We need a CPU heatsink with heat pipes for a customer's two-socket 2U rack servers. It has no fan of its own: the chassis fans blow front to rear through a duct, about 22 l/s for each cooler. The processor is an LGA4189 type giving off 270 W. Its lid may reach 81 °C, and the air arrives at up to 35 °C. Plan on 50,000 a year, at no more than $35 each to make.

Room is awkward. Memory banks stand on both sides of the socket, 90 mm apart, and end 78 mm ahead of its centre. Past them you have 210 mm across, out to 110 mm ahead of centre, over board parts that reach 12 mm above the lid. Behind centre you have 70 mm. Nothing may stand more than 75 mm above the lid, and the whole thing must weigh under 650 g. The socket's springs pull it down with 1,000 N through four M4 posts on 57 x 101 mm centres, the 101 along the air. Under that load the contact face has to stay flat within 0.05 mm over the 48 x 70 mm lid. The processor's carrier clips over two edges of the cooler, 80 mm apart front to rear, and has pegs for a 3 mm hole 51 mm ahead of centre and a 4 mm hole 51 mm behind. The socket also has a hook beside each post, to stop a cooler tipping while the first post is pulled down. One technician fits it with fingers and a T30 driver at 0.9 N m: nothing loose to drop, and no finger push over 10 N.

We're a sheet-metal and cooling-parts shop. Our toolroom doesn't build dies or moulds with slides, and the oven line can take each unit through only once.

The designer's answer:

**What the brief comes down to**

- Heat: 81 − 35 = 46 K from inlet air to lid at 270 W, or 0.17 K/W. The air warms by 270 / (1.2 × 1005 × 0.022) = about 10 K.
- Clamping: 250 N at each post, outside the lid, which tries to bow the contact face.
- Handling: someone will pick the cooler up by whatever sticks out. I take 30 N at the farthest tip.
- Fitting: the driver needs a clear way down to all four posts.

Heights below count from the contact face. Positions count from the socket's centre.

**1. Put fins ahead of the memory as well as over the socket**

A cooler that fills only the gap between the banks has a face of at most 90 × 68 mm, or 61 cm². All 22 l/s would pass it at 3.6 m/s. I add two outriggers in the free strip ahead of the banks, where the air is still cold. Their fins are 20 mm deep and end 4 mm short of the banks. The total face becomes about 91 cm² and the approach speed 2.4 m/s. Resistance goes roughly with speed squared, so the gap-only cooler would ask about twice the pressure of the fans.

**2. Move the heat in five water pipes**

A solid copper rod of 6 mm carries 390 × 28 × 10⁻⁶ / 0.1 = 0.11 W/K over 100 mm, which is useless here. Five bought 6 mm heat pipes with sintered wicks share the load, at most 54 W each on average. Three rise into a tower and two run out to the outriggers. The tightest bend is 16 mm, which leaves the tower pipes straight from 20.8 mm up, just below the lowest tower fin at 20.95 mm.

**3. Low fins on the plate, a tower on the pipes**

Straight fins from the plate to the height limit would be 68 mm tall. In 0.3 mm aluminium, at 50 W/m²K, they would work at under 40% efficiency. Fins 23 mm tall reach about 80%. So upright fins stand on the plate up to 30 mm, and level fins on the pipes fill 21 to 72 mm.

The tower is T-shaped in plan. Its narrow nose passes between the front nuts and leaves at least 12.5 mm from each nut's axis to the fins.

The low fins have 0.087 m² of surface at 80% efficiency, the tower 0.136 m² at about 77% and the outriggers 0.098 m² at about 48%. At 50 W/m²K they pass 11.1 W/K, so 270 W takes 24 K. Grease, plate, pipes and the warming of the air add 12 to 18 K, which makes 36 to 42 K of the 46 K allowed. A tower ending at 65 mm and 8 mm shorter along the air, with outrigger fins 9 mm deep, would pass only 8.5 W/K. That makes 44 to 50 K, up to 4 K too much.

All fins are 0.3 mm aluminium, nickel-plated for solder. They hold about 54 cm³ of metal. In copper they would add 340 g and break the mass limit, as well as costing more.

**4. A copper plate, pressed down by a steel frame**

The plate is 60 × 80 mm and 7 mm thick at its pad. The pipes lie side by side at 7 mm pitch in grooves 5.2 mm deep, over 1.8 mm of copper. They are pressed to a flat-backed D, 5.1 mm high, so the low fins solder to their backs too.

Stretching the copper out to the posts, to about 66 × 110 mm, would add some 160 g of the dearest metal here to save the frame's 112 g of steel. A 2 mm S355 channel, 113 × 78 mm, reaches the posts instead. It bears on a ledge at each end of the plate. Beside the cut-outs for the carrier's clips, without counting the side walls, the bending stress is 250 × 10.5 / (22 × 2² / 6) = 180 MPa, half of yield. Beside the pad only 9 mm of floor is left, and there the walls carry the bending, at 250 × 10.5 / (2 × 15² / 6) = 35 MPa.

The pad stands 0.25 mm proud of the frame, so the low fins always seat on copper.

**5. Carry the outriggers on a casting**

Soft copper pipes can't take handling loads. Arms cut from the frame's own strip would need a blank of about 290 cm² instead of 130, mostly scrap, and would give no bed for the pipes. A separate T in die-cast A380 has grooved arms and a stem that ramps down to the frame. At 30 N on a tip, the arm sees 30 × 60 / 17 = 106 MPa beside the web, without help from the pipe; A380 yields at about 160. Two solid rivets hold it through the oven and back up the solder.

**6. Nuts that can't fall out**

Each post gets a tall nut with a T30 socket. Its flange is trapped under a plastic retainer, where it can turn and rise 5 mm. I take PPS with 40% glass: 250 N on the flange's 50 mm² is 5 MPa. Its threads and socket at 0.9 N m, with the preload that gives, are still to be worked out. PEEK is tougher, at several times the price, so it waits on that sum.

**7. A wire loop for each hook**

A loop of 1.5 mm spring wire rocks in each retainer. Leaning 20° it is free and stands over its nut, in the driver's way, so it can't be forgotten. Pushed out to 42°, it clears the driver and swings its toe under the socket's hook. A ridge on the retainer holds it in either place.

**8. One oven pass, at low temperature**

Water in a sealed pipe reaches about 6 bar at 160 °C and 33 bar at 240 °C, which would bulge the flattened runs. So all soldered joints use tin-bismuth paste, reflowed at about 160 °C. The plastic parts go on afterwards.

**Making**

- Frame: progressive die, tumbled, nickel-plated. Inside bends are 3 mm.
- Contact plate: sawn from copper flat bar, then milled. The contact face is skimmed after soldering, which removes the oven's distortion.
- Support: die-cast without slides, so its grooves open upward and its walls have draft.
- Fins: stamped and zipped into stacks, with one outline per stack. Collars and flanges set the pitch.
- Nuts: moulded with the socket and a cored hole, then drilled and tapped.
- Retainers: moulded in PA6-GF30 V0, in two hands, without slides.
- Wires: CNC-bent 301 stainless spring wire, in two hands.
- Labels: die-cut polyester film.
- Bought: heat pipes, bent and pressed to shape, and rivets.

**Assembly**

1. Rivet the support to the frame and bring the plate up into the window with paste.
2. Lay the five pipes in their grooves.
3. Set the low fins, then lower the tower stacks over their pipes and inject paste.
4. Set the outrigger fins on the arms and the short fins beneath them.
5. Clamp in a fixture, reflow once, skim the contact face and wash.
6. Fit wire and nut into each retainer, slide the toe under the frame's end, drop the studs in and heat-stake them.
7. Stick on the labels.

**Check against the brief**

- Lid at 81 °C with 35 °C air: not shown at 22 l/s. By estimate the lid stands 36 to 42 K over the inlet, so at 71 to 77 °C. The last 4 K hang on an assumed 50 W/m²K and on how much air slips past the fins. Work that out, then test in the duct, along with the pipes' capacity after bending and flattening.
- Height: met, 73.4 of 75 mm at the pipe tips.
- Width ahead of the banks: met, 188.4 of 210 mm. Between the banks: met, 79.3 of 90 mm with the wires locked.
- Length: met, 102 of 110 mm ahead and 59 of 70 mm behind.
- Over the board parts: met. The lowest outrigger fins end 15 mm above the lid, the parts at 12 mm.
- Mass: met, about 590 of 650 g (plate 208, frame 112, fins 147, pipes 73, support 31, small parts 17).
- Clamp load: met for the frame by the working above. Creep of the nuts' plastic threads under 250 N is to be tested.
- Flatness: to be tested. I estimate a bow of 0.03 mm, or 0.04 mm if the solder round the pad creeps. Of the 0.05 mm allowed, that leaves 0.01 mm for the skim, whose tolerance must be worked out.
- Posts, carrier and pegs: met on position. The grooves' round ends leave the rear ledge whole over 2.4 of its 3.5 mm, but the middle pipe's groove crosses the front ledge. The support closes the front peg hole 2 mm up, and the low fins close the rear one 2.25 mm up. The clips' grip and the pegs' fit are to be tested; a front peg longer than 2 mm needs a hole in the support, and a rear one longer than 2.25 mm a hole in the low fins.
- Captive parts: met, as the nut's 9.4 mm flange can't pass the retainer's 8.7 mm hole and the frame shuts the wire in. T30 at 0.9 N m: open, as said under 6.
- Hooks: to be tested. I estimate a pull of 45 N, which puts at most 45 × 6 / 0.33 = 820 MPa on the root of the toe.
- Finger push: to be tested. I estimate about 4 N, and up to 8 N over tolerances.
- Cost: not costed, so $35 isn't shown; it needs quotes and assembly times before release. Aluminium fins, a small steel blank, PPS nuts and a single oven pass serve it.

Two points stay open. The outriggers warm the air that the memory then gets, by about 5 K (57 W into 10 l/s); the customer must say whether it may. And a wire forced hard against its stop, from about 25 N by estimate, stays bent; it needs a stop higher up the loop.

design.py (build123d, millimetres) builds the pieces and their assembly, and ends with product, the parts list, where each made piece names the folder of its shop programs. Its other words: bodies: what moves as one, the first standing still; joins: how the copies of a body hold; joints: a tree, each at 0 in the pose drawn; holds_by: the pair that keeps a setting, or hand, or load; stops: copies that meet at the end of a range; order: each copy with the way it comes from, and how far; show: about six seconds of the product at work; prop: only held or worked on; bends: pressed aside as the other moves; part_of: the larger machine; carries: the load of its use; yearly: how many are made in a year; spec: the ratings, loads, sizes and flows of such a product; tools: tool points with their payload.

FILE: design.py
"""Passive 2U server heat sink: five heat pipes, a tower, a low fin block and two outriggers."""
from math import cos, radians, sin, tan

from build123d import *

# x runs across the server, y with the air; heights count from the contact face, which lies on the processor.
SIDES = (-1, 1)
STANDING = (Align.CENTER, Align.CENTER, Align.MIN)
CHIP_W, CHIP_L, CHIP_H = 56.5, 77.5, 4.5  # LGA4189 package
LID_W, LID_L, LID_H = 48, 70, 2.5  # its lid

# Contact plate
PLATE_W, PLATE_L, PAD_W, PAD_L, PAD_R = 60, 80, 59, 73, 2  # covers the LGA4189 lid
DECK, PROUD = 7, 0.25  # the pad stands proud of the frame, so that the low block always seats on copper

# Frame
FRAME_W, FRAME_L, FRAME_T, CORNER_R = 78, 113, 2, 1
FRAME_R = 3  # the walls' feet are rounder, as S355 cracks in a tighter bend
FLOOR, FLOOR_X = DECK - PROUD, FRAME_W / 2 - FRAME_T - FRAME_R
LEDGE = FLOOR - FRAME_T
WALL_LOW, WALL_HIGH, WALL_FROM, WALL_TO = 20, 28, -8.5, 40.5
MARK_WALL, MARK_CHAMFER = 5, 1.5  # the rear right corner is cut back
MARK = [(FLOOR_X, FRAME_L / 2 - MARK_WALL), (FLOOR_X, FRAME_L / 2 - MARK_CHAMFER), (FLOOR_X - MARK_CHAMFER, FRAME_L / 2)]
PAD_PLAY, RELIEF_W, RELIEF_Y = 0.2, 8, -45  # the window locates the pad, and is relieved for the middle pipe
LATCH_X, LATCH_Y = 17, 43  # a bay at each end, where the LGA4189 carrier's four clips hook over the plate's ledge
KEYS = [(3, (0, -51)), (4, (0, 51))]  # unequal holes for the carrier's pegs: it fits one way, and keys the sink in the socket
NUT_X, NUT_Y, POST_HOLE = 28.5, 50.5, 5  # over the four posts of the socket's bolster plate
SEATS = [(sx, sy) for sy in SIDES for sx in SIDES]
RIVET_D, RIVET_HOLE, RIVET_HEAD, RIVET_RISE = 2.5, 2.6, 4.4, 1.5
RIVETS = [(side * 9, -52) for side in SIDES]

# Heat pipes
PIPE_D, PIPE_BEND, SOLDER = 6, 18, 0.1
RISER_BEND = 16  # the tower's pipes are straight before its lowest fin
SEAT_D = PIPE_D + 2 * SOLDER  # collars and grooves leave a gap for the solder
FLAT_H, FLAT_R, FLAT_RUN_OUT = 5.1, 0.9, 3  # in the plate they are pressed to a D of the round tube's girth, 18.85
PIPE_Z = DECK - SOLDER - FLAT_H + PIPE_D / 2
PIPE_PITCH, PIPE_REAR, RISE_Y, SIDE_PIPE_ANGLE = 7, 33, -21, 35  # their run in the plate
END_PLAY = 1.5  # the grooves stop just behind the pipes, and leave the rear ledge to the carrier's clips
TIP_D, TIP_NECK, TIP_NUB, TIP_SUNK = 3, 1.5, 1.8, 1
MID_PIPE_Y, SIDE_PIPE_X, SIDE_PIPE_Y = -47.5, 29.5, -31
ARM_SWEEP, ARM_BEND = 16, 24

# Support
SUPPORT_T, SUPPORT_TOP, SUPPORT_FRONT, ARM_W, STEM_W, WEB_R = 4.5, 24, -97, 10, 27, 20
TROUGH_W, RAMP_TOP, RIM_REAR = 21.5, -86, -55.5
LAP_T, SUPPORT_REAR, BELLY_TOP, BELLY_FOOT = 3, -48, -84, -57.5
OUTER_DRAFT, INNER_DRAFT, GROOVE_DRAFT = 1.5, 3, 10

# Fins
FIN_T, FIN_PITCH = 0.3, 1.75
LOCK_W, LOCK_DEPTH = 1.5, 1  # the notches of the zipper locks; their tabs are left off
PASTE_D, PASTE_Y = 1.5, 5.5  # a needle lays paste down this channel, and it wicks in at each collar's rim; set off from the collar
TOWER_W, TOWER_TOP, TOWER_FRONT, TOWER_REAR, TOWER_R, TOWER_FINS = FRAME_W, 72, -38, -15, 2, 24
NOSE_W, NOSE_FRONT, NOSE_FLANGE, NOSE_LOCK, TOWER_LOCKS = 31, -54.5, 8, -48.5, (-34, -27)
SKIRT_TOP, SKIRT_REAR, SKIRT_LOCK, SKIRT_FINS = TOWER_TOP - TOWER_FINS * FIN_PITCH, -11, -15, 6
BLOCK_TOP, BLOCK_FRONT, BLOCK_REAR, TAIL_REAR, BLOCK_PITCH, BLOCK_LOCK = 30, -8, 36, 54.5, 2, 4.5
CENTRE_FINS, FLANK_FINS = 16, 10
WING_X, WING_Y, WING_D, WING_TOP, WING_R, WING_FINS = 65.5, SUPPORT_FRONT + ARM_W / 2, 20, 58, 1.5, 32  # deeper than the arm, and 4 short of the memory
BAND_LOW, BAND_HIGH, SADDLE_FACETS = 27.5, 33.5, 5
KEEL_H, KEEL_PITCH, KEEL_FINS = 4.5, 1.55, 36
WING_END = WING_X + ((WING_FINS - 1) * FIN_PITCH + FIN_T) / 2
SUPPORT_END = WING_END + CORNER_R / 2

# Nut
NUT_D, NUT_H, DRAFT, BLEND = 8.3, 19.5, 0.6, 0.4
FLANGE_D, FLANGE_H = 9.4, 2.5
T30_A, T30_B, T30_FLANK, T30_LOBE, T30_DEPTH = 5.6, 4.05, 5.1, 9, 4.5  # socket to ISO 10664, size 30
THREAD_D, THREAD_PITCH, THREAD_L, BORE_D, LEAD_IN_D = 4, 0.7, 10, 3.3, 4.6  # M4 of the socket's posts

# Retainer, about the nut's axis, +x toward the frame's wall, +y toward its end
CAGE_W, CAGE_IN, CAGE_OUT, CAGE_H, CAP_T, CAGE_R = 12, -11.4, 5.5, 7.5, 1.5, 1.2
COLLAR_D, COLLAR_H, NUT_PLAY = 10.8, 1.2, 0.2
MOUTH_W, BEARING_W, POCKET_W = 6, 1.4, 3.5
STUDS, STUD_D, STUD_HOLE, BOSS_D = [(1.5, -6), (-10.1, -2.2)], 2.2, 2.3, 3.4  # they locate it in the frame
STAKE_D, STAKE_H = 4, 1  # and are heat-staked under it
LUG_W, LUG_H, LUG_R, LUG_RAMP = 2.2, 1.3, 0.2, 1.6  # the wire's two stops
PRONG_W, PRONG_T, PRONG_TOP, RIDGE_H, RIDGE_FLANK, RIDGE_L = 8, 1.4, 11.5, 0.6, 20, 1.8  # the wire's detent
RIDGE_LEAN = 30  # the wire's lean at the detent's crest
NUT_FLOAT = CAGE_H - FLANGE_H

# Anti-tilt wire: x along its axle, y up the loop
WIRE_D, WIRE_R, WIRE_PLAY, FREE_LEAN, LOCKED_LEAN = 1.5, 3, 0.15, 20, 42
PIVOT_X, PIVOT_Z, PINCH = -8, 0.85, 0.3  # the free leg is bent PINCH closer than it sits
LEG = (CAGE_W + WIRE_D) / 2
LOOP_H, LOOP_IN, LOOP_OUT, LOOP_R, LEG_STRAIGHT, LEG_END = 27.5, -5.5, 8.5, 5.5, 14, 3
FOOT_X, FOOT_H, TOE_X = 5.2, 10, -0.8  # the toe turns back under the axle, so the bolster plate's hook pulls it onto the frame
FOOT_SET = LOCKED_LEAN + 2  # locked, the foot stops short of plumb, so the hook's pull draws the loop onto its stop
NOTCH_X, NOTCH_Y, NOTCH_W, NOTCH_R = -6.4, 2.6, 6.4, 2  # for the foot, in the frame's end
WIRE_BENDS = [WIRE_R] * 5 + [LOOP_R, WIRE_R]
LEANS = [FREE_LEAN, FREE_LEAN, FREE_LEAN, LOCKED_LEAN]

# Labels
LABEL_T, LABEL_R = 0.15, 1
TOP_LABEL, TOP_LABEL_Y = (70, 30), (BLOCK_FRONT + BLOCK_REAR) / 2
SIDE_LABEL, SIDE_LABEL_Y, SIDE_LABEL_Z = (30, 14), 24, 20.5


def rounded(corners):
    """A face from corners (x, y) or (x, y, radius)."""
    with BuildSketch(mode=Mode.PRIVATE) as sketch:
        Polygon(*[c[:2] for c in corners], align=None)
        for x, y, r in (c for c in corners if len(c) == 3):
            fillet(sketch.vertices().sort_by_distance((x, y, 0))[0], r)
    return sketch.sketch


def mirrored(corners):
    """The right half of an outline, and its mirror image."""
    return corners + [(-x, *rest) for x, *rest in reversed(corners)]


def bent(points, radii):
    """The centre line of a pipe or wire: straights through the points, with a bend at each inner one."""
    points = [Vector(p) for p in points]
    here, edges = points[0], []
    for before, corner, after, r in zip(points, points[1:], points[2:], radii):
        into, out = (corner - before).normalized(), (after - corner).normalized()
        reach = r * tan(radians(into.get_angle(out) / 2))
        start, end = corner - into * reach, corner + out * reach
        edges += [Edge.make_line(here, start), Edge.make_tangent_arc(start, into, end)]
        here = end
    return Wire(edges + [Edge.make_line(here, points[-1])])


def mid_path(rear=PIPE_REAR):
    return bent([(0, rear, PIPE_Z), (0, MID_PIPE_Y, PIPE_Z), (0, MID_PIPE_Y, TOWER_TOP - TIP_SUNK)], [RISER_BEND])


def side_path(side, rear=PIPE_REAR):
    x, riser = side * 2 * PIPE_PITCH, (side * SIDE_PIPE_X, SIDE_PIPE_Y)
    knee = SIDE_PIPE_Y + (SIDE_PIPE_X - abs(x)) / tan(radians(SIDE_PIPE_ANGLE))
    return bent([(x, rear, PIPE_Z), (x, knee, PIPE_Z), (*riser, PIPE_Z), (*riser, TOWER_TOP - TIP_SUNK)], [PIPE_BEND, RISER_BEND])


def arm_path(side, rear=PIPE_REAR, tip=WING_END - TIP_SUNK):
    x = side * PIPE_PITCH
    return bent([(x, rear, PIPE_Z), (x, RISE_Y, PIPE_Z), (x, WING_Y + ARM_SWEEP, SUPPORT_TOP),
                 (x + side * ARM_SWEEP, WING_Y, SUPPORT_TOP), (side * tip, WING_Y, SUPPORT_TOP)],
                [PIPE_BEND, ARM_BEND, ARM_BEND])


def square_to(path, u):
    """The upright section plane of a path, where it runs level."""
    return Plane(path @ u, x_dir=Vector(0, 0, 1).cross(path % u), z_dir=path % u)


def pipe_section(top, corner):
    """Half round below; above, flat at the height top, with two corners."""
    r = PIPE_D / 2
    with BuildSketch(mode=Mode.PRIVATE) as section:
        with BuildLine():
            FilletPolyline((r, 0), (r, top), (-r, top), (-r, 0), radius=corner)
            ThreePointArc((-r, 0), (0, -r), (r, 0))
        make_face()
    return section.sketch


def make_heat_pipe(path):
    """A sealed pipe with a necked tip; its level run in the plate has a flat back for the low block."""
    r = PIPE_D / 2  # bought; drawn solid
    level = sum(edge.length for edge in path.edges() if abs((edge @ 0.5).Z - PIPE_Z) < 1e-6)
    flat_end, round_start = (level - FLAT_RUN_OUT) / path.length, level / path.length
    with BuildPart() as pipe:
        for u, top, corner in (flat_end, FLAT_H - r, FLAT_R), (round_start, r, r - SOLDER / 10):
            with BuildSketch(square_to(path, u)):
                add(pipe_section(top, corner))
        loft(ruled=True)
        with BuildSketch(square_to(path, 0)):
            add(pipe_section(FLAT_H - r, FLAT_R))
        sweep(path=path.trim(0, flat_end))
        with BuildSketch(square_to(path, round_start)):
            Circle(r)
        sweep(path=path.trim(round_start, 1))
        with Locations(Plane(path @ 1, z_dir=path % 1)):
            Cone(r, TIP_D / 2, TIP_NECK, align=STANDING)
            with Locations((0, 0, TIP_NECK)):
                Cone(TIP_D / 2, TIP_NUB / 2, TIP_NUB / 2, align=STANDING)
    return pipe.part


def groove_paths():
    """The pipes' centre lines, left to right, from just behind their ends to where they have risen clear of the plate."""
    rear, steps = PIPE_REAR + END_PLAY, [k / 200 for k in range(200)]
    paths = [side_path(-1, rear), arm_path(-1, rear), mid_path(rear), arm_path(1, rear), side_path(1, rear)]
    return [p.trim(0, next(u for u in steps if (p @ u).Z > DECK + PIPE_D / 2)) for p in paths]


def make_contact_plate():
    """Copper: a pad that fills the frame's window, a ledge at each end that the frame presses on, five pipe grooves."""
    with BuildPart() as plate:
        Box(PLATE_W, PLATE_L, LEDGE, align=STANDING)
        with BuildSketch():
            RectangleRounded(PAD_W, PAD_L, PAD_R)
        extrude(amount=DECK)
        for path in groove_paths():
            with BuildSketch(square_to(path, 0)) as groove:
                SlotOverall(SEAT_D, PIPE_D)
                Rectangle(SEAT_D, PIPE_D / 2, align=(Align.CENTER, Align.MIN))
            sweep(path=path, mode=Mode.SUBTRACT)
            with BuildSketch(square_to(path, 0)):  # its round end
                add(groove.sketch_local)
                split(bisect_by=Plane.YZ)
            revolve(axis=Axis(path @ 0, (0, 0, 1)), revolution_arc=180, mode=Mode.SUBTRACT)
    return plate.part


def wall_outline(side):
    """A side wall's upper edge, as (y, z, radius) from front to rear."""
    rear = FRAME_L / 2 - (MARK_WALL if side > 0 else 0)
    return [(y, z, CORNER_R) for y, z in [(-FRAME_L / 2, WALL_LOW), (WALL_FROM, WALL_LOW), (WALL_FROM, WALL_HIGH),
                                          (WALL_TO, WALL_HIGH), (WALL_TO, WALL_LOW), (rear, WALL_LOW)]]


def window():
    """Corners of the frame's opening for the pad, with its two latch bays and the middle pipe's relief."""
    x, y = PAD_W / 2 + PAD_PLAY, PAD_L / 2 + PAD_PLAY
    end = [(x, y, PAD_R), (LATCH_X, y, CORNER_R), (LATCH_X, LATCH_Y, PAD_R)]
    return mirrored([(RELIEF_W / 2, RELIEF_Y, CORNER_R), (RELIEF_W, -LATCH_Y, CORNER_R), *[(u, -v, r) for u, v, r in end[::-1]], *end])


def on_seats(*spots):
    """Where points about a nut's axis lie in the frame, at all four seats."""
    return [(sx * (NUT_X + x), sy * (NUT_Y + y)) for sx, sy in SEATS for x, y in spots]


def round_holes():
    """The frame's holes for posts, retainers' studs, rivets and the carrier's pegs, as (diameter, place)."""
    return [*((POST_HOLE, p) for p in on_seats((0, 0))), *((STUD_HOLE, p) for p in on_seats(*STUDS)), *((RIVET_HOLE, p) for p in RIVETS), *KEYS]


def make_frame():
    """A steel channel, whose stepped walls stiffen it and shield the fins."""
    with BuildPart() as frame:
        with BuildSketch(Plane.XZ):
            add(rounded(mirrored([(FRAME_W / 2, LEDGE, FRAME_R + FRAME_T), (FRAME_W / 2, WALL_HIGH),
                                  (FRAME_W / 2 - FRAME_T, WALL_HIGH), (FRAME_W / 2 - FRAME_T, FLOOR, FRAME_R)])))
        extrude(amount=FRAME_L / 2, both=True)
        for side in SIDES:
            top = wall_outline(side)
            with BuildSketch(Plane.YZ.offset(side * FLOOR_X)):
                Rectangle(FRAME_L, WALL_HIGH, align=(Align.CENTER, Align.MIN))
                add(rounded([(top[-1][0], 0), *top[::-1], (top[0][0], 0)]), mode=Mode.SUBTRACT)
            extrude(amount=FRAME_R + FRAME_T, dir=(side, 0, 0), mode=Mode.SUBTRACT)
        with BuildSketch():
            add(rounded(window()))
            Polygon(MARK[1], (FLOOR_X, FRAME_L / 2), MARK[2], align=None)
            for d, place in round_holes():
                with Locations(place):
                    Circle(d / 2)
            with Locations(on_seats((NOTCH_X, NOTCH_Y + NOTCH_W / 2))):
                RectangleRounded(NOTCH_W, NOTCH_W, NOTCH_R)
        extrude(amount=FLOOR, mode=Mode.SUBTRACT)
    return frame.part


def under_support(reach=125):
    """All that lies below the support's underside: level under the arms, a ramp, and level on the frame."""
    under = SUPPORT_TOP - SUPPORT_T
    with BuildPart(mode=Mode.PRIVATE) as room:
        with BuildSketch(Plane.YZ):
            add(rounded([(-reach, 0), (reach, 0), (reach, FLOOR), (BELLY_FOOT, FLOOR, PAD_R), (BELLY_TOP, under, PAD_R), (-reach, under)]))
        extrude(amount=reach, both=True)
    return room.part


def make_support():
    """A die-cast T. A trough ramps down its stem to a lap on the frame; the pipes lie half sunk in its arms."""
    back, lap = SUPPORT_FRONT + ARM_W, FLOOR + LAP_T
    lean = (SUPPORT_TOP - lap) * tan(radians(INNER_DRAFT))
    with BuildPart(mode=Mode.PRIVATE) as trough:
        with BuildSketch(Plane.YZ):
            add(rounded([(RAMP_TOP, SUPPORT_TOP), (RIM_REAR - PAD_R, lap, PAD_R), (0, lap), (0, SUPPORT_TOP)]))
        extrude(amount=TROUGH_W, both=True)
        with BuildSketch(Plane.XZ):
            Polygon(*mirrored([(TROUGH_W / 2 - lean, lap), (TROUGH_W / 2, SUPPORT_TOP)]), align=None)
        extrude(amount=-SUPPORT_FRONT, mode=Mode.INTERSECT)
    with BuildPart() as support:
        with BuildSketch(Plane.XY.offset(SUPPORT_TOP)):
            add(rounded(mirrored([(SUPPORT_END, SUPPORT_FRONT, CORNER_R / 2), (SUPPORT_END, back, CORNER_R / 2),
                                  (STEM_W / 2, back, WEB_R), (STEM_W / 2, SUPPORT_REAR, CORNER_R)])))
        extrude(amount=FLOOR - SUPPORT_TOP, taper=-OUTER_DRAFT)
        add([under_support(), trough.part], mode=Mode.SUBTRACT)
        with BuildSketch(Plane.YZ):  # the rims end before the tower
            add(rounded([(RIM_REAR - lean, SUPPORT_TOP), (RIM_REAR, lap, CORNER_R), (0, lap), (0, SUPPORT_TOP)]))
        extrude(amount=STEM_W, both=True, mode=Mode.SUBTRACT)
        with Locations([(*p, lap) for p in RIVETS]):
            Hole(RIVET_HOLE / 2, LAP_T)
        for side in SIDES:
            groove = arm_path(side, tip=SUPPORT_END + PIPE_D)
            with BuildSketch(square_to(groove, 1)):
                with BuildLine():
                    bed = CenterArc((0, SOLDER), SEAT_D / 2, 180 + GROOVE_DRAFT, 180 - 2 * GROOVE_DRAFT)
                    Polyline(bed @ 1, bed @ 1 + (bed % 1) * PIPE_D / 2, bed @ 0 - (bed % 0) * PIPE_D / 2, bed @ 0)
                make_face()
            sweep(path=groove, mode=Mode.SUBTRACT)
    return support.part


def lock_gaps(start, end, locks):
    """The two sides of each lock that lies on an edge, in their order along it."""
    start, end = Vector(start[:2]), Vector(end[:2])
    way = (end - start).normalized()
    on_edge = [p for p in map(Vector, locks) if (p - start).length + (end - p).length < (end - start).length + 1e-6]
    return [[p + way * side * LOCK_W / 2 for side in SIDES] for p in sorted(on_edge, key=lambda p: (p - start).length)]


def fin(outline, flanges, locks, holes=(), **stack):
    """A fin with a notch, and a gap in the flange, at each lock. Outline and flanges run anticlockwise."""
    corners, parted = [], []
    for start, end in zip(outline, outline[1:] + outline[:1]):
        corners.append(start)
        for a, b in lock_gaps(start, end, locks):
            inward = (b - a).rotate(Axis.Z, 90) * LOCK_DEPTH / LOCK_W
            corners += [(p.X, p.Y) for p in (a, a + inward, b + inward, b)]
    for start, end in flanges:
        spots = [start, *((p.X, p.Y) for gap in lock_gaps(start, end, locks) for p in gap), end]
        parted += zip(spots[::2], spots[1::2])
    return dict(outline=corners, flanges=parted, holes=list(holes), **stack)


def both_sides(flanges):
    return flanges + [((-b[0], b[1]), (-a[0], a[1])) for a, b in flanges]


def tower_fin(rear, locks, **stack):
    """A level fin, T-shaped, closed at its sides, with a collar and a paste channel at each of three pipes."""
    x, nose, nose_from = TOWER_W / 2, NOSE_W / 2, NOSE_FRONT + TOWER_R
    pipes = [(0, MID_PIPE_Y), *((side * SIDE_PIPE_X, SIDE_PIPE_Y) for side in SIDES)]
    return fin(mirrored([(*p, TOWER_R) for p in [(nose, NOSE_FRONT), (nose, TOWER_FRONT), (x, TOWER_FRONT), (x, rear)]]),
               both_sides([((x, TOWER_FRONT + TOWER_R), (x, rear - TOWER_R)), ((nose, nose_from), (nose, nose_from + NOSE_FLANGE))]),
               mirrored([(nose, NOSE_LOCK), *((x, y) for y in locks)]),
               [*({"d": SEAT_D, "at": p, "collar": True} for p in pipes), *({"d": PASTE_D, "at": (u, v + PASTE_Y)} for u, v in pipes)],
               pitch=FIN_PITCH, **stack)


def block_fin(length, *locks, **stack):
    """An upright fin with a foot and a closed top."""
    a, b, c, d = corners = [(0, 0), (length, 0), (length, BLOCK_TOP - DECK), (0, BLOCK_TOP - DECK)]
    return fin(corners, [(a, b), (c, d)], [(s, BLOCK_TOP - DECK) for s in (BLOCK_LOCK, length - BLOCK_LOCK, *locks)], pitch=BLOCK_PITCH, **stack)


def wing_fin():
    """An upright fin whose foot saddles the pipe, with a closed top and a band on each face."""
    x, step = WING_D / 2, 180 / SADDLE_FACETS  # flanges are straight, so the saddle has facets
    arch = [Vector(-PIPE_D / 2 / cos(radians(step / 2)), 0).rotate(Axis.Z, -k * step) for k in range(SADDLE_FACETS + 1)]
    foot = [(-x, SUPPORT_TOP), *((p.X, SUPPORT_TOP + p.Y) for p in arch), (x, SUPPORT_TOP)]
    return fin([*foot, (x, WING_TOP, WING_R), (-x, WING_TOP, WING_R)],
               [*zip(foot, foot[1:]), ((x - WING_R, WING_TOP), (WING_R - x, WING_TOP)), *both_sides([((x, BAND_LOW), (x, BAND_HIGH))])],
               [(0, WING_TOP)], pitch=FIN_PITCH, count=WING_FINS)  # the bands stay whole to space the fins, without notches


def keel_fin():
    """A short fin under the support, with two flanges and no locks."""
    a, b, c, d = corners = mirrored([(WING_D / 2, -KEEL_H), (WING_D / 2, 0)])
    return fin(corners, [(b, c), (d, a)], [], pitch=KEEL_PITCH, count=KEEL_FINS)


TOWER = tower_fin(TOWER_REAR, TOWER_LOCKS, count=TOWER_FINS, last="flanged")
SKIRT = tower_fin(SKIRT_REAR, (*TOWER_LOCKS, SKIRT_LOCK), count=SKIRT_FINS)
CENTRE_BLOCK = block_fin(TAIL_REAR - BLOCK_FRONT, BLOCK_REAR - BLOCK_FRONT - BLOCK_LOCK, count=CENTRE_FINS)
FLANK_BLOCK = block_fin(BLOCK_REAR - BLOCK_FRONT, count=FLANK_FINS, last="flanged")
WING, KEEL = wing_fin(), keel_fin()


def stack_length(fins):
    return fins["count"] * fins["pitch"] if "last" in fins else (fins["count"] - 1) * fins["pitch"] + FIN_T

def make_fins(fins):
    """A zipper stack along z: flanges and collars reach from each fin to the next."""
    with BuildPart() as stack:
        with BuildSketch(*[Plane.XY.offset(k * fins["pitch"]) for k in range(fins["count"])]):
            add(rounded(fins["outline"]))
        extrude(amount=FIN_T)
        with BuildSketch():
            for start, end in fins["flanges"]:
                along = Vector(end) - Vector(start)
                with Locations(Location(start, Vector(1, 0).get_signed_angle(along, Vector(0, 0, 1)))):
                    Rectangle(along.length, FIN_T, align=Align.MIN)
            for hole in (hole for hole in fins["holes"] if "collar" in hole):
                with Locations(hole["at"]):
                    Circle(hole["d"] / 2 + FIN_T)
        extrude(amount=stack_length(fins))
        for hole in fins["holes"]:
            with Locations(hole["at"]):
                Hole(hole["d"] / 2, stack_length(fins))
    return stack.part


def make_nut(bored=True):
    """A tall sleeve nut; its flange clamps the frame and keeps it captive."""
    lobe = [(T30_FLANK, -T30_LOBE), (T30_A, 0), (T30_FLANK, T30_LOBE), (T30_B, 30), (T30_FLANK, 60 - T30_LOBE)]
    with BuildPart() as nut:
        Cylinder(FLANGE_D / 2, FLANGE_H, align=STANDING)
        with BuildSketch(Plane.XY.offset(FLANGE_H)):
            Circle(NUT_D / 2)
        extrude(amount=NUT_H - FLANGE_H, taper=DRAFT)
        fillet(nut.edges().sort_by(Axis.Z)[-1], BLEND)
        with BuildSketch(Plane.XY.offset(NUT_H)):
            with BuildLine():
                for a in range(0, 360, 60):
                    spots = [Vector(d / 2, 0).rotate(Axis.Z, a + turn) for d, turn in lobe]
                    ThreePointArc(spots[:3])
                    ThreePointArc(spots[2:])
            make_face()
        extrude(amount=-T30_DEPTH, mode=Mode.SUBTRACT)
        if bored:
            Hole(BORE_D / 2, NUT_H)
            with Locations(-Plane.XY):
                CounterSinkHole(THREAD_D / 2, LEAD_IN_D / 2, THREAD_L, counter_sink_angle=90)
    return nut.part


def leg_x(lean, z, side):
    """Where a flank of the wire's leg crosses the height z."""
    return PIVOT_X + (z - PIVOT_Z) * tan(radians(lean)) + side * WIRE_D / 2 / cos(radians(lean))


def ridge_x():
    """The free leg trails as the loop twists; the crest lies where it clicks over before the fixed leg meets either stop."""
    return leg_x(RIDGE_LEAN, PRONG_TOP, 0)


def make_retainer(hand, staked=True):
    """A cage over the nut's flange and the wire's axle, on two studs. The wire's fixed leg meets two lugs, its free leg a ridge."""
    top, under_cap, edge = CAGE_H + CAP_T, Plane.XY.offset(CAGE_H), CAGE_W / 2
    free, locked = leg_x(FREE_LEAN, CAGE_H, -1), leg_x(LOCKED_LEAN, top, 1)
    crest, flank = ridge_x(), RIDGE_H / tan(radians(RIDGE_FLANK))
    bearings = WIRE_R - LEG, NOTCH_Y  # the ends of the axle's straight
    with BuildPart() as retainer:
        with BuildSketch(under_cap):  # body
            with Locations((CAGE_IN, 0)):
                RectangleRounded(CAGE_OUT - CAGE_IN, CAGE_W, CAGE_R, align=(Align.MIN, Align.CENTER))
        extrude(amount=-CAGE_H, taper=DRAFT)
        with BuildSketch(under_cap):  # boss of the outer stud
            with Locations(STUDS[0]):
                Circle(BOSS_D / 2)
        extrude(amount=-CAGE_H, taper=DRAFT)
        with BuildSketch(under_cap):  # room for the flange
            Circle(FLANGE_D / 2 + NUT_PLAY)
            Rectangle(CAGE_W, MOUTH_W, align=(Align.MIN, Align.CENTER))
        extrude(amount=-CAGE_H, taper=-DRAFT, mode=Mode.SUBTRACT)
        for start, end, width in [(-CAGE_W, bearings[0], POCKET_W), (bearings[1], CAGE_W, POCKET_W), (bearings[0] + BEARING_W, bearings[1] - BEARING_W, edge)]:
            with BuildSketch(under_cap):  # pockets beside and between the axle's two bearings
                with Locations((PIVOT_X - WIRE_D / 2 - WIRE_PLAY, start)):
                    RectangleRounded(width, end - start, BLEND, align=Align.MIN)
            extrude(amount=-CAGE_H, taper=-DRAFT, mode=Mode.SUBTRACT)
        with Locations((PIVOT_X, 0)):  # the axle's groove, which the frame closes
            Box(WIRE_D + 2 * WIRE_PLAY, CAGE_W, 2 * PIVOT_Z + WIRE_D + WIRE_PLAY, mode=Mode.SUBTRACT)
        with BuildSketch(under_cap):  # cap, with the stops; the inner one is ramped behind, where the leg passes as the wire is fitted
            with Locations((CAGE_IN, 0)):
                RectangleRounded(CAGE_OUT - CAGE_IN, CAGE_W, CAGE_R, align=(Align.MIN, Align.CENTER))
            with Locations((locked, 0)):
                RectangleRounded(LUG_W, edge + BOSS_D / 2, LUG_R, align=(Align.MIN, Align.MAX))
            add(rounded([(free - LUG_W - LUG_RAMP, -edge), (free - LUG_W, -edge - LUG_H, LUG_R), (free, -edge - LUG_H, LUG_R), (free, -edge)]))
        extrude(amount=CAP_T)
        with Locations((0, 0, top)):  # collar
            Cylinder(COLLAR_D / 2, COLLAR_H, align=STANDING)
            fillet(retainer.edges(Select.LAST).filter_by(GeomType.CIRCLE).sort_by(Axis.Z)[-1], BLEND)
            Hole(NUT_D / 2 + NUT_PLAY, CAP_T + COLLAR_H)
        with BuildSketch(Plane.XY.offset(top)):  # prong
            with Locations((crest, edge)):
                RectangleRounded(PRONG_W, PRONG_T, BLEND, align=(Align.CENTER, Align.MAX))
        extrude(amount=PRONG_TOP - top)
        with BuildSketch(Plane((crest, edge, PRONG_TOP)), mode=Mode.PRIVATE) as ridge:  # pointed, and dying away downward
            Polygon((flank, 0), (0, RIDGE_H), (-flank, 0), (0, -RIDGE_H), align=None)
        loft([ridge.sketch.face(), Vertex(crest, edge, PRONG_TOP - RIDGE_L)])
        with Locations([(*p, -FRAME_T) for p in STUDS]):
            Cylinder(STUD_D / 2, FRAME_T, align=STANDING)
            d = STAKE_D if staked else STUD_D
            Cylinder(d / 2, STAKE_H * (STAKE_D / d) ** 2, align=(Align.CENTER, Align.CENTER, Align.MAX))
    return retainer.part if hand > 0 else mirror(retainer.part, Plane.XZ)


def wire_points(hand):
    """Toe, foot, axle, fixed leg, top and free leg; the foot is set out of the loop's plane, to one hand or the other."""
    foot = -FOOT_H * cos(radians(FOOT_SET)), hand * FOOT_H * sin(radians(FOOT_SET))
    return [(TOE_X, *foot), (FOOT_X, *foot), (FOOT_X, 0), (-LEG, 0), (-LEG, LEG_STRAIGHT),
            (LOOP_IN, LOOP_H), (LOOP_OUT, LOOP_H), (LEG, LEG_STRAIGHT), (LEG, LEG_END)]


def make_anti_tilt_wire(hand):
    """A rocking loop whose two legs pinch the retainer, and whose toe swings under the socket's hook."""
    path = bent(wire_points(hand), WIRE_BENDS)
    with BuildPart() as wire:
        with BuildSketch(Plane(path @ 0, z_dir=path % 0)):
            Circle(WIRE_D / 2)
        sweep(path=path)
    return wire.part


def make_label(size):
    with BuildPart() as label:
        with BuildSketch():
            RectangleRounded(*size, LABEL_R)
        extrude(amount=LABEL_T)
    return label.part


def make_rivet():
    grip = FRAME_T + LAP_T
    with BuildPart() as rivet:
        with BuildSketch(Plane.XZ):
            with BuildLine():
                Polyline((RIVET_HEAD / 2, 0), (RIVET_D / 2, 0), (RIVET_D / 2, -grip), (RIVET_HEAD / 2, -grip))
                TangentArc((0, RIVET_RISE), (RIVET_HEAD / 2, 0), tangent=(1, 0))
                TangentArc((0, -grip - RIVET_RISE), (RIVET_HEAD / 2, -grip), tangent=(1, 0))
                Line((0, RIVET_RISE), (0, -grip - RIVET_RISE))
            make_face()
        revolve(axis=Axis.Z)
    return rivet.part


def make_processor():
    with BuildPart() as chip:
        Box(CHIP_W, CHIP_L, CHIP_H - LID_H, align=STANDING)
        Box(LID_W, LID_L, CHIP_H, align=STANDING)
    return chip.part


def at(x=0, y=0, z=0):
    """A point of the product, from a height over the contact face."""
    return [x, y, z + CHIP_H]


def across(x, y, z, way=1):
    """The place of a piece whose z runs across the server."""
    return Plane(at(x, y, z), x_dir=(0, way, 0), z_dir=(way, 0, 0)).location


def pivot(sx, sy):
    return at(sx * (NUT_X + PIVOT_X), sy * NUT_Y, FLOOR + PIVOT_Z)


if __name__ == "__main__":
    base = Pos(at())
    wing, keel, flank_block = make_fins(WING), make_fins(KEEL), make_fins(FLANK_BLOCK)
    nut, rivet = make_nut(), make_rivet()
    retainer, mirrored_retainer = make_retainer(1), make_retainer(-1)
    wire, mirrored_wire = make_anti_tilt_wire(1), make_anti_tilt_wire(-1)
    flank_x = stack_length(CENTRE_BLOCK) / 2 + stack_length(FLANK_BLOCK)
    seats = [Pos(at(sx * NUT_X, sy * NUT_Y, FLOOR)) * Rot(Z=90 - 90 * sx) for sx, sy in SEATS]
    axles = [Pos(pivot(sx, sy)) * Rot(Y=sx * lean) * Rot(Z=90 * sy) * Rot(X=90) for (sx, sy), lean in zip(SEATS, LEANS)]
    assembly = Compound(children=[
        base * make_frame(),  # Frame-1
        base * make_contact_plate(),  # Contact plate-1
        base * make_support(),  # Support-1
        *[Pos(at(x, y, FLOOR + LAP_T)) * rivet for x, y in RIVETS],  # Rivet
        base * make_heat_pipe(mid_path()),  # Middle heat pipe-1
        base * make_heat_pipe(side_path(-1)),  # Left tower heat pipe-1
        base * make_heat_pipe(side_path(1)),  # Right tower heat pipe-1
        base * make_heat_pipe(arm_path(-1)),  # Left outrigger heat pipe-1
        base * make_heat_pipe(arm_path(1)),  # Right outrigger heat pipe-1
        Pos(at(z=TOWER_TOP)) * Rot(Y=180) * make_fins(TOWER),  # Tower fins-1
        Pos(at(z=SKIRT_TOP)) * Rot(Y=180) * make_fins(SKIRT),  # Lower tower fins-1
        across(-stack_length(CENTRE_BLOCK) / 2, BLOCK_FRONT, DECK) * make_fins(CENTRE_BLOCK),  # Centre fins-1
        across(-flank_x, BLOCK_FRONT, DECK) * flank_block,  # Flank fins-1
        across(flank_x, BLOCK_REAR, DECK, -1) * flank_block,  # Flank fins-2
        *[across(side * WING_END, WING_Y, 0, -side) * wing for side in SIDES],  # Outrigger fins
        *[across(side * WING_END, WING_Y, SUPPORT_TOP - SUPPORT_T, -side) * keel for side in SIDES],  # Lower outrigger fins
        *[seats[k] * retainer for k in (0, 3)],  # Retainer
        *[seats[k] * mirrored_retainer for k in (1, 2)],  # Mirrored retainer
        *[seat * nut for seat in seats],  # Nut
        *[axles[k] * wire for k in (0, 3)],  # Anti-tilt wire
        *[axles[k] * mirrored_wire for k in (1, 2)],  # Mirrored anti-tilt wire
        Pos(at(0, TOP_LABEL_Y, BLOCK_TOP)) * make_label(TOP_LABEL),  # Top label-1
        across(FRAME_W / 2, SIDE_LABEL_Y, SIDE_LABEL_Z) * make_label(SIDE_LABEL),  # Side label-1
        make_processor(),  # Processor-1
    ])

UP, DOWN, FOUR = [0, 0, 1], [0, 0, -1], range(1, 5)
TOWER_PIPES = ["Middle heat pipe-1", "Left tower heat pipe-1", "Right tower heat pipe-1"]
ARM_PIPES = ["Left outrigger heat pipe-1", "Right outrigger heat pipe-1"]
BLOCKS, NUTS = ["Centre fins-1", "Flank fins-1", "Flank fins-2"], [f"Nut-{n}" for n in FOUR]
WIRES = ["Anti-tilt wire-1", "Mirrored anti-tilt wire-1", "Mirrored anti-tilt wire-2", "Anti-tilt wire-2"]
RETAINERS = ["Retainer-1", "Mirrored retainer-1", "Mirrored retainer-2", "Retainer-2"]
DETENTS = [list(pair) for pair in zip(WIRES, RETAINERS)]
STUD_L = FRAME_T + STAKE_H * (STAKE_D / STUD_D) ** 2  # before staking
WIRE_ENDS = [[FREE_LEAN - lean, LOCKED_LEAN - lean] for lean in LEANS]
NUT_TURN = round(360 * NUT_FLOAT / THREAD_PITCH)


def fin_piece(folder):
    return {"folder": folder, "material": "aluminium 1050-H14", "finish": "nickel"}


def retainer_piece(folder):
    return {"folder": folder, "material": "PA6-GF30 V0", "finish": "black plastic", "set": True}


def wire_piece(folder):
    return {"folder": folder, "material": "stainless spring steel 301", "finish": "stainless steel", "flexible": True}


def pipe_piece(path, grams_per_mm=0.09):
    return {"bought": f"heat pipe {PIPE_D} x {round(path.length / 5) * 5}, sintered wick, bent",
            "material": "copper", "finish": "copper", "grams": round(grams_per_mm * path.length)}


product = {
    "name": "2U server heat sink with heat pipes and outriggers",
    "yearly": 50000,
    "part_of": "2U rack server",
    "pieces": {
        "Frame": {"folder": "frame", "material": "structural steel S355", "finish": "nickel"},
        "Contact plate": {"folder": "contact_plate", "material": "copper", "finish": "copper"},
        "Support": {"folder": "support", "material": "aluminium A380", "finish": "nickel"},
        "Rivet": {"bought": f"RIVET {RIVET_D}x{FRAME_T + LAP_T}"},
        "Middle heat pipe": pipe_piece(mid_path()),
        "Left tower heat pipe": pipe_piece(side_path(-1)),
        "Right tower heat pipe": pipe_piece(side_path(1)),
        "Left outrigger heat pipe": pipe_piece(arm_path(-1)),
        "Right outrigger heat pipe": pipe_piece(arm_path(1)),
        "Tower fins": fin_piece("tower_fins"),
        "Lower tower fins": fin_piece("lower_tower_fins"),
        "Centre fins": fin_piece("centre_fins"),
        "Flank fins": fin_piece("flank_fins"),
        "Outrigger fins": fin_piece("outrigger_fins"),
        "Lower outrigger fins": fin_piece("lower_outrigger_fins"),
        "Retainer": retainer_piece("retainer"),
        "Mirrored retainer": retainer_piece("mirrored_retainer"),
        "Nut": {"folder": "nut", "material": "PPS-GF40", "finish": "#cdb594 plastic"},
        "Anti-tilt wire": wire_piece("anti_tilt_wire"),
        "Mirrored anti-tilt wire": wire_piece("mirrored_anti_tilt_wire"),
        "Top label": {"folder": "top_label", "material": "PET", "finish": "white plastic"},
        "Side label": {"folder": "side_label", "material": "PET", "finish": "white plastic"},
        "Processor": {"bought": "processor LGA4189 270 W", "material": "copper", "finish": "nickel", "grams": 110, "prop": True},
    },
    "bodies": {"sink": ["Frame-1"], **{f"nut {n}": [f"Nut-{n}"] for n in FOUR}, **{f"wire {n}": [copy] for n, copy in zip(FOUR, WIRES)}},
    "joins": [  # all solder is tin-bismuth paste on copper or nickel, reflowed in one pass
        ["Contact plate-1", "Processor-1", "rests"],  # on a film of grease, pressed on by the socket's springs
        ["Contact plate-1", "Frame-1", "solder"],
        ["Support-1", "Frame-1", "solder"],
        *[[copy, "Contact plate-1", "solder"] for copy in TOWER_PIPES + ARM_PIPES + BLOCKS],
        *[[copy, "Frame-1", "solder"] for copy in BLOCKS[1:]],
        *[["Centre fins-1", pipe, "solder"] for pipe in TOWER_PIPES + ARM_PIPES],
        *[[fins, pipe, "solder"] for fins in ("Tower fins-1", "Lower tower fins-1") for pipe in TOWER_PIPES],
        *[[copy, pipe, "solder"] for n, pipe in enumerate(ARM_PIPES, 1) for copy in (f"Outrigger fins-{n}", "Support-1")],
        *[[f"{fins}-{n}", "Support-1", "solder"] for fins in ("Outrigger fins", "Lower outrigger fins") for n in (1, 2)],
        *[[copy, "Frame-1", "stake"] for copy in RETAINERS],
        *[["Top label-1", copy, "glue"] for copy in BLOCKS],
        ["Side label-1", "Frame-1", "glue"],
    ],
    "joints": [  # a nut turns freely and floats, so that the socket's post can lift it until its thread takes hold
        # in the server it then screws down that post, 0.7 mm a turn; the posts are left out
        *[{"name": f"nut {n}", "type": "turn-slide", "on": "sink", "moves": f"nut {n}", "at": at(sx * NUT_X, sy * NUT_Y, FLOOR),
           "axis": UP, "range": [0, NUT_FLOAT]} for n, (sx, sy) in zip(FOUR, SEATS)],
        *[{"name": f"wire {n}", "type": "hinge", "on": "sink", "moves": f"wire {n}", "at": pivot(sx, sy), "axis": [0, sx, 0],
           "range": ends, "holds_by": pair} for n, (sx, sy), ends, pair in zip(FOUR, SEATS, WIRE_ENDS, DETENTS)],
    ],
    "stops": [
        *[{"joint": f"nut {n}.slide", "at": end, "between": [f"Nut-{n}", other]}
          for n, cage in zip(FOUR, RETAINERS) for end, other in [(0, "Frame-1"), (NUT_FLOAT, cage)]],
        *[{"joint": f"wire {n}", "at": end, "between": pair} for n, ends, pair in zip(FOUR, WIRE_ENDS, DETENTS) for end in ends],
    ],
    "bends": DETENTS,
    "order": [
        {"group": "soldered", "steps": [
            {"put": ["Frame-1"]},
            {"put": ["Support-1"], "from": UP, "travel": 30},
            {"put": ["Rivet-1", "Rivet-2"], "from": UP, "travel": 30},
            {"put": ["Contact plate-1"], "from": DOWN, "travel": 10},
            {"put": TOWER_PIPES + ARM_PIPES, "from": UP, "travel": 30},
            *[{"put": [copy], "from": UP, "travel": 30} for copy in BLOCKS],
            *[{"put": [copy], "from": UP, "travel": 55} for copy in ("Lower tower fins-1", "Tower fins-1")],
            {"put": ["Outrigger fins-1", "Outrigger fins-2"], "from": UP, "travel": 10},
            {"put": ["Lower outrigger fins-1", "Lower outrigger fins-2"], "from": DOWN, "travel": 10}]},
        {"put": ["@soldered"]},  # reflowed in a fixture that places and clamps every stack; then the contact face is skimmed, and all is washed
        *[step for n, (sx, sy), (copy, cage) in zip(FOUR, SEATS, DETENTS) for step in (
            {"group": f"fastener {n}", "steps": [
                {"put": [cage]},
                {"put": [copy], "path": [[0, 0, -STUD_L - 2], [-sx * 30, 0, 0]]},
                {"put": [f"Nut-{n}"], "from": DOWN, "travel": 25}]},
            {"put": [f"@fastener {n}"], "path": [[0, 0, STUD_L + 0.1], [0, sy * 10, 0], [0, 0, 70]]})],  # the toe passes under the frame's end
        {"put": ["Top label-1"], "from": UP, "travel": 40},
        {"put": ["Side label-1"], "from": [1, 0, 0], "travel": 10},
        {"put": ["Processor-1"], "from": DOWN, "travel": 10},
    ],
    "show": [
        {"move": {**{f"nut {n}.slide": NUT_FLOAT for n in FOUR}, "wire 4": WIRE_ENDS[3][0]}, "seconds": 1},
        {"move": {f"wire {n}": ends[1] for n, ends in zip(FOUR, WIRE_ENDS)}, "seconds": 1.2},
        *[{"move": {f"nut {n}.slide": 0, f"nut {n}.turn": -NUT_TURN}, "seconds": 1} for n in (1, 4, 2, 3)],
    ],
    "carries": [{"on": NUTS, "newtons": 1000}],  # the socket's springs, through the four posts
    "spec": {
        "size": [188, 161, None],
        "watts": 270,  # the processor's heat; the sink draws no power
        "air": {"in": [0, -1, 0], "watts": 270, "rise": 10, "m_s": 3},
        "swap": {"pull": UP, "grip": "Frame-1", "release": "wire 1", "tools": True, "undo": NUTS},  # all four wires release it
        "mates": [[nut, f"M{THREAD_D}"] for nut in NUTS],
    },
}
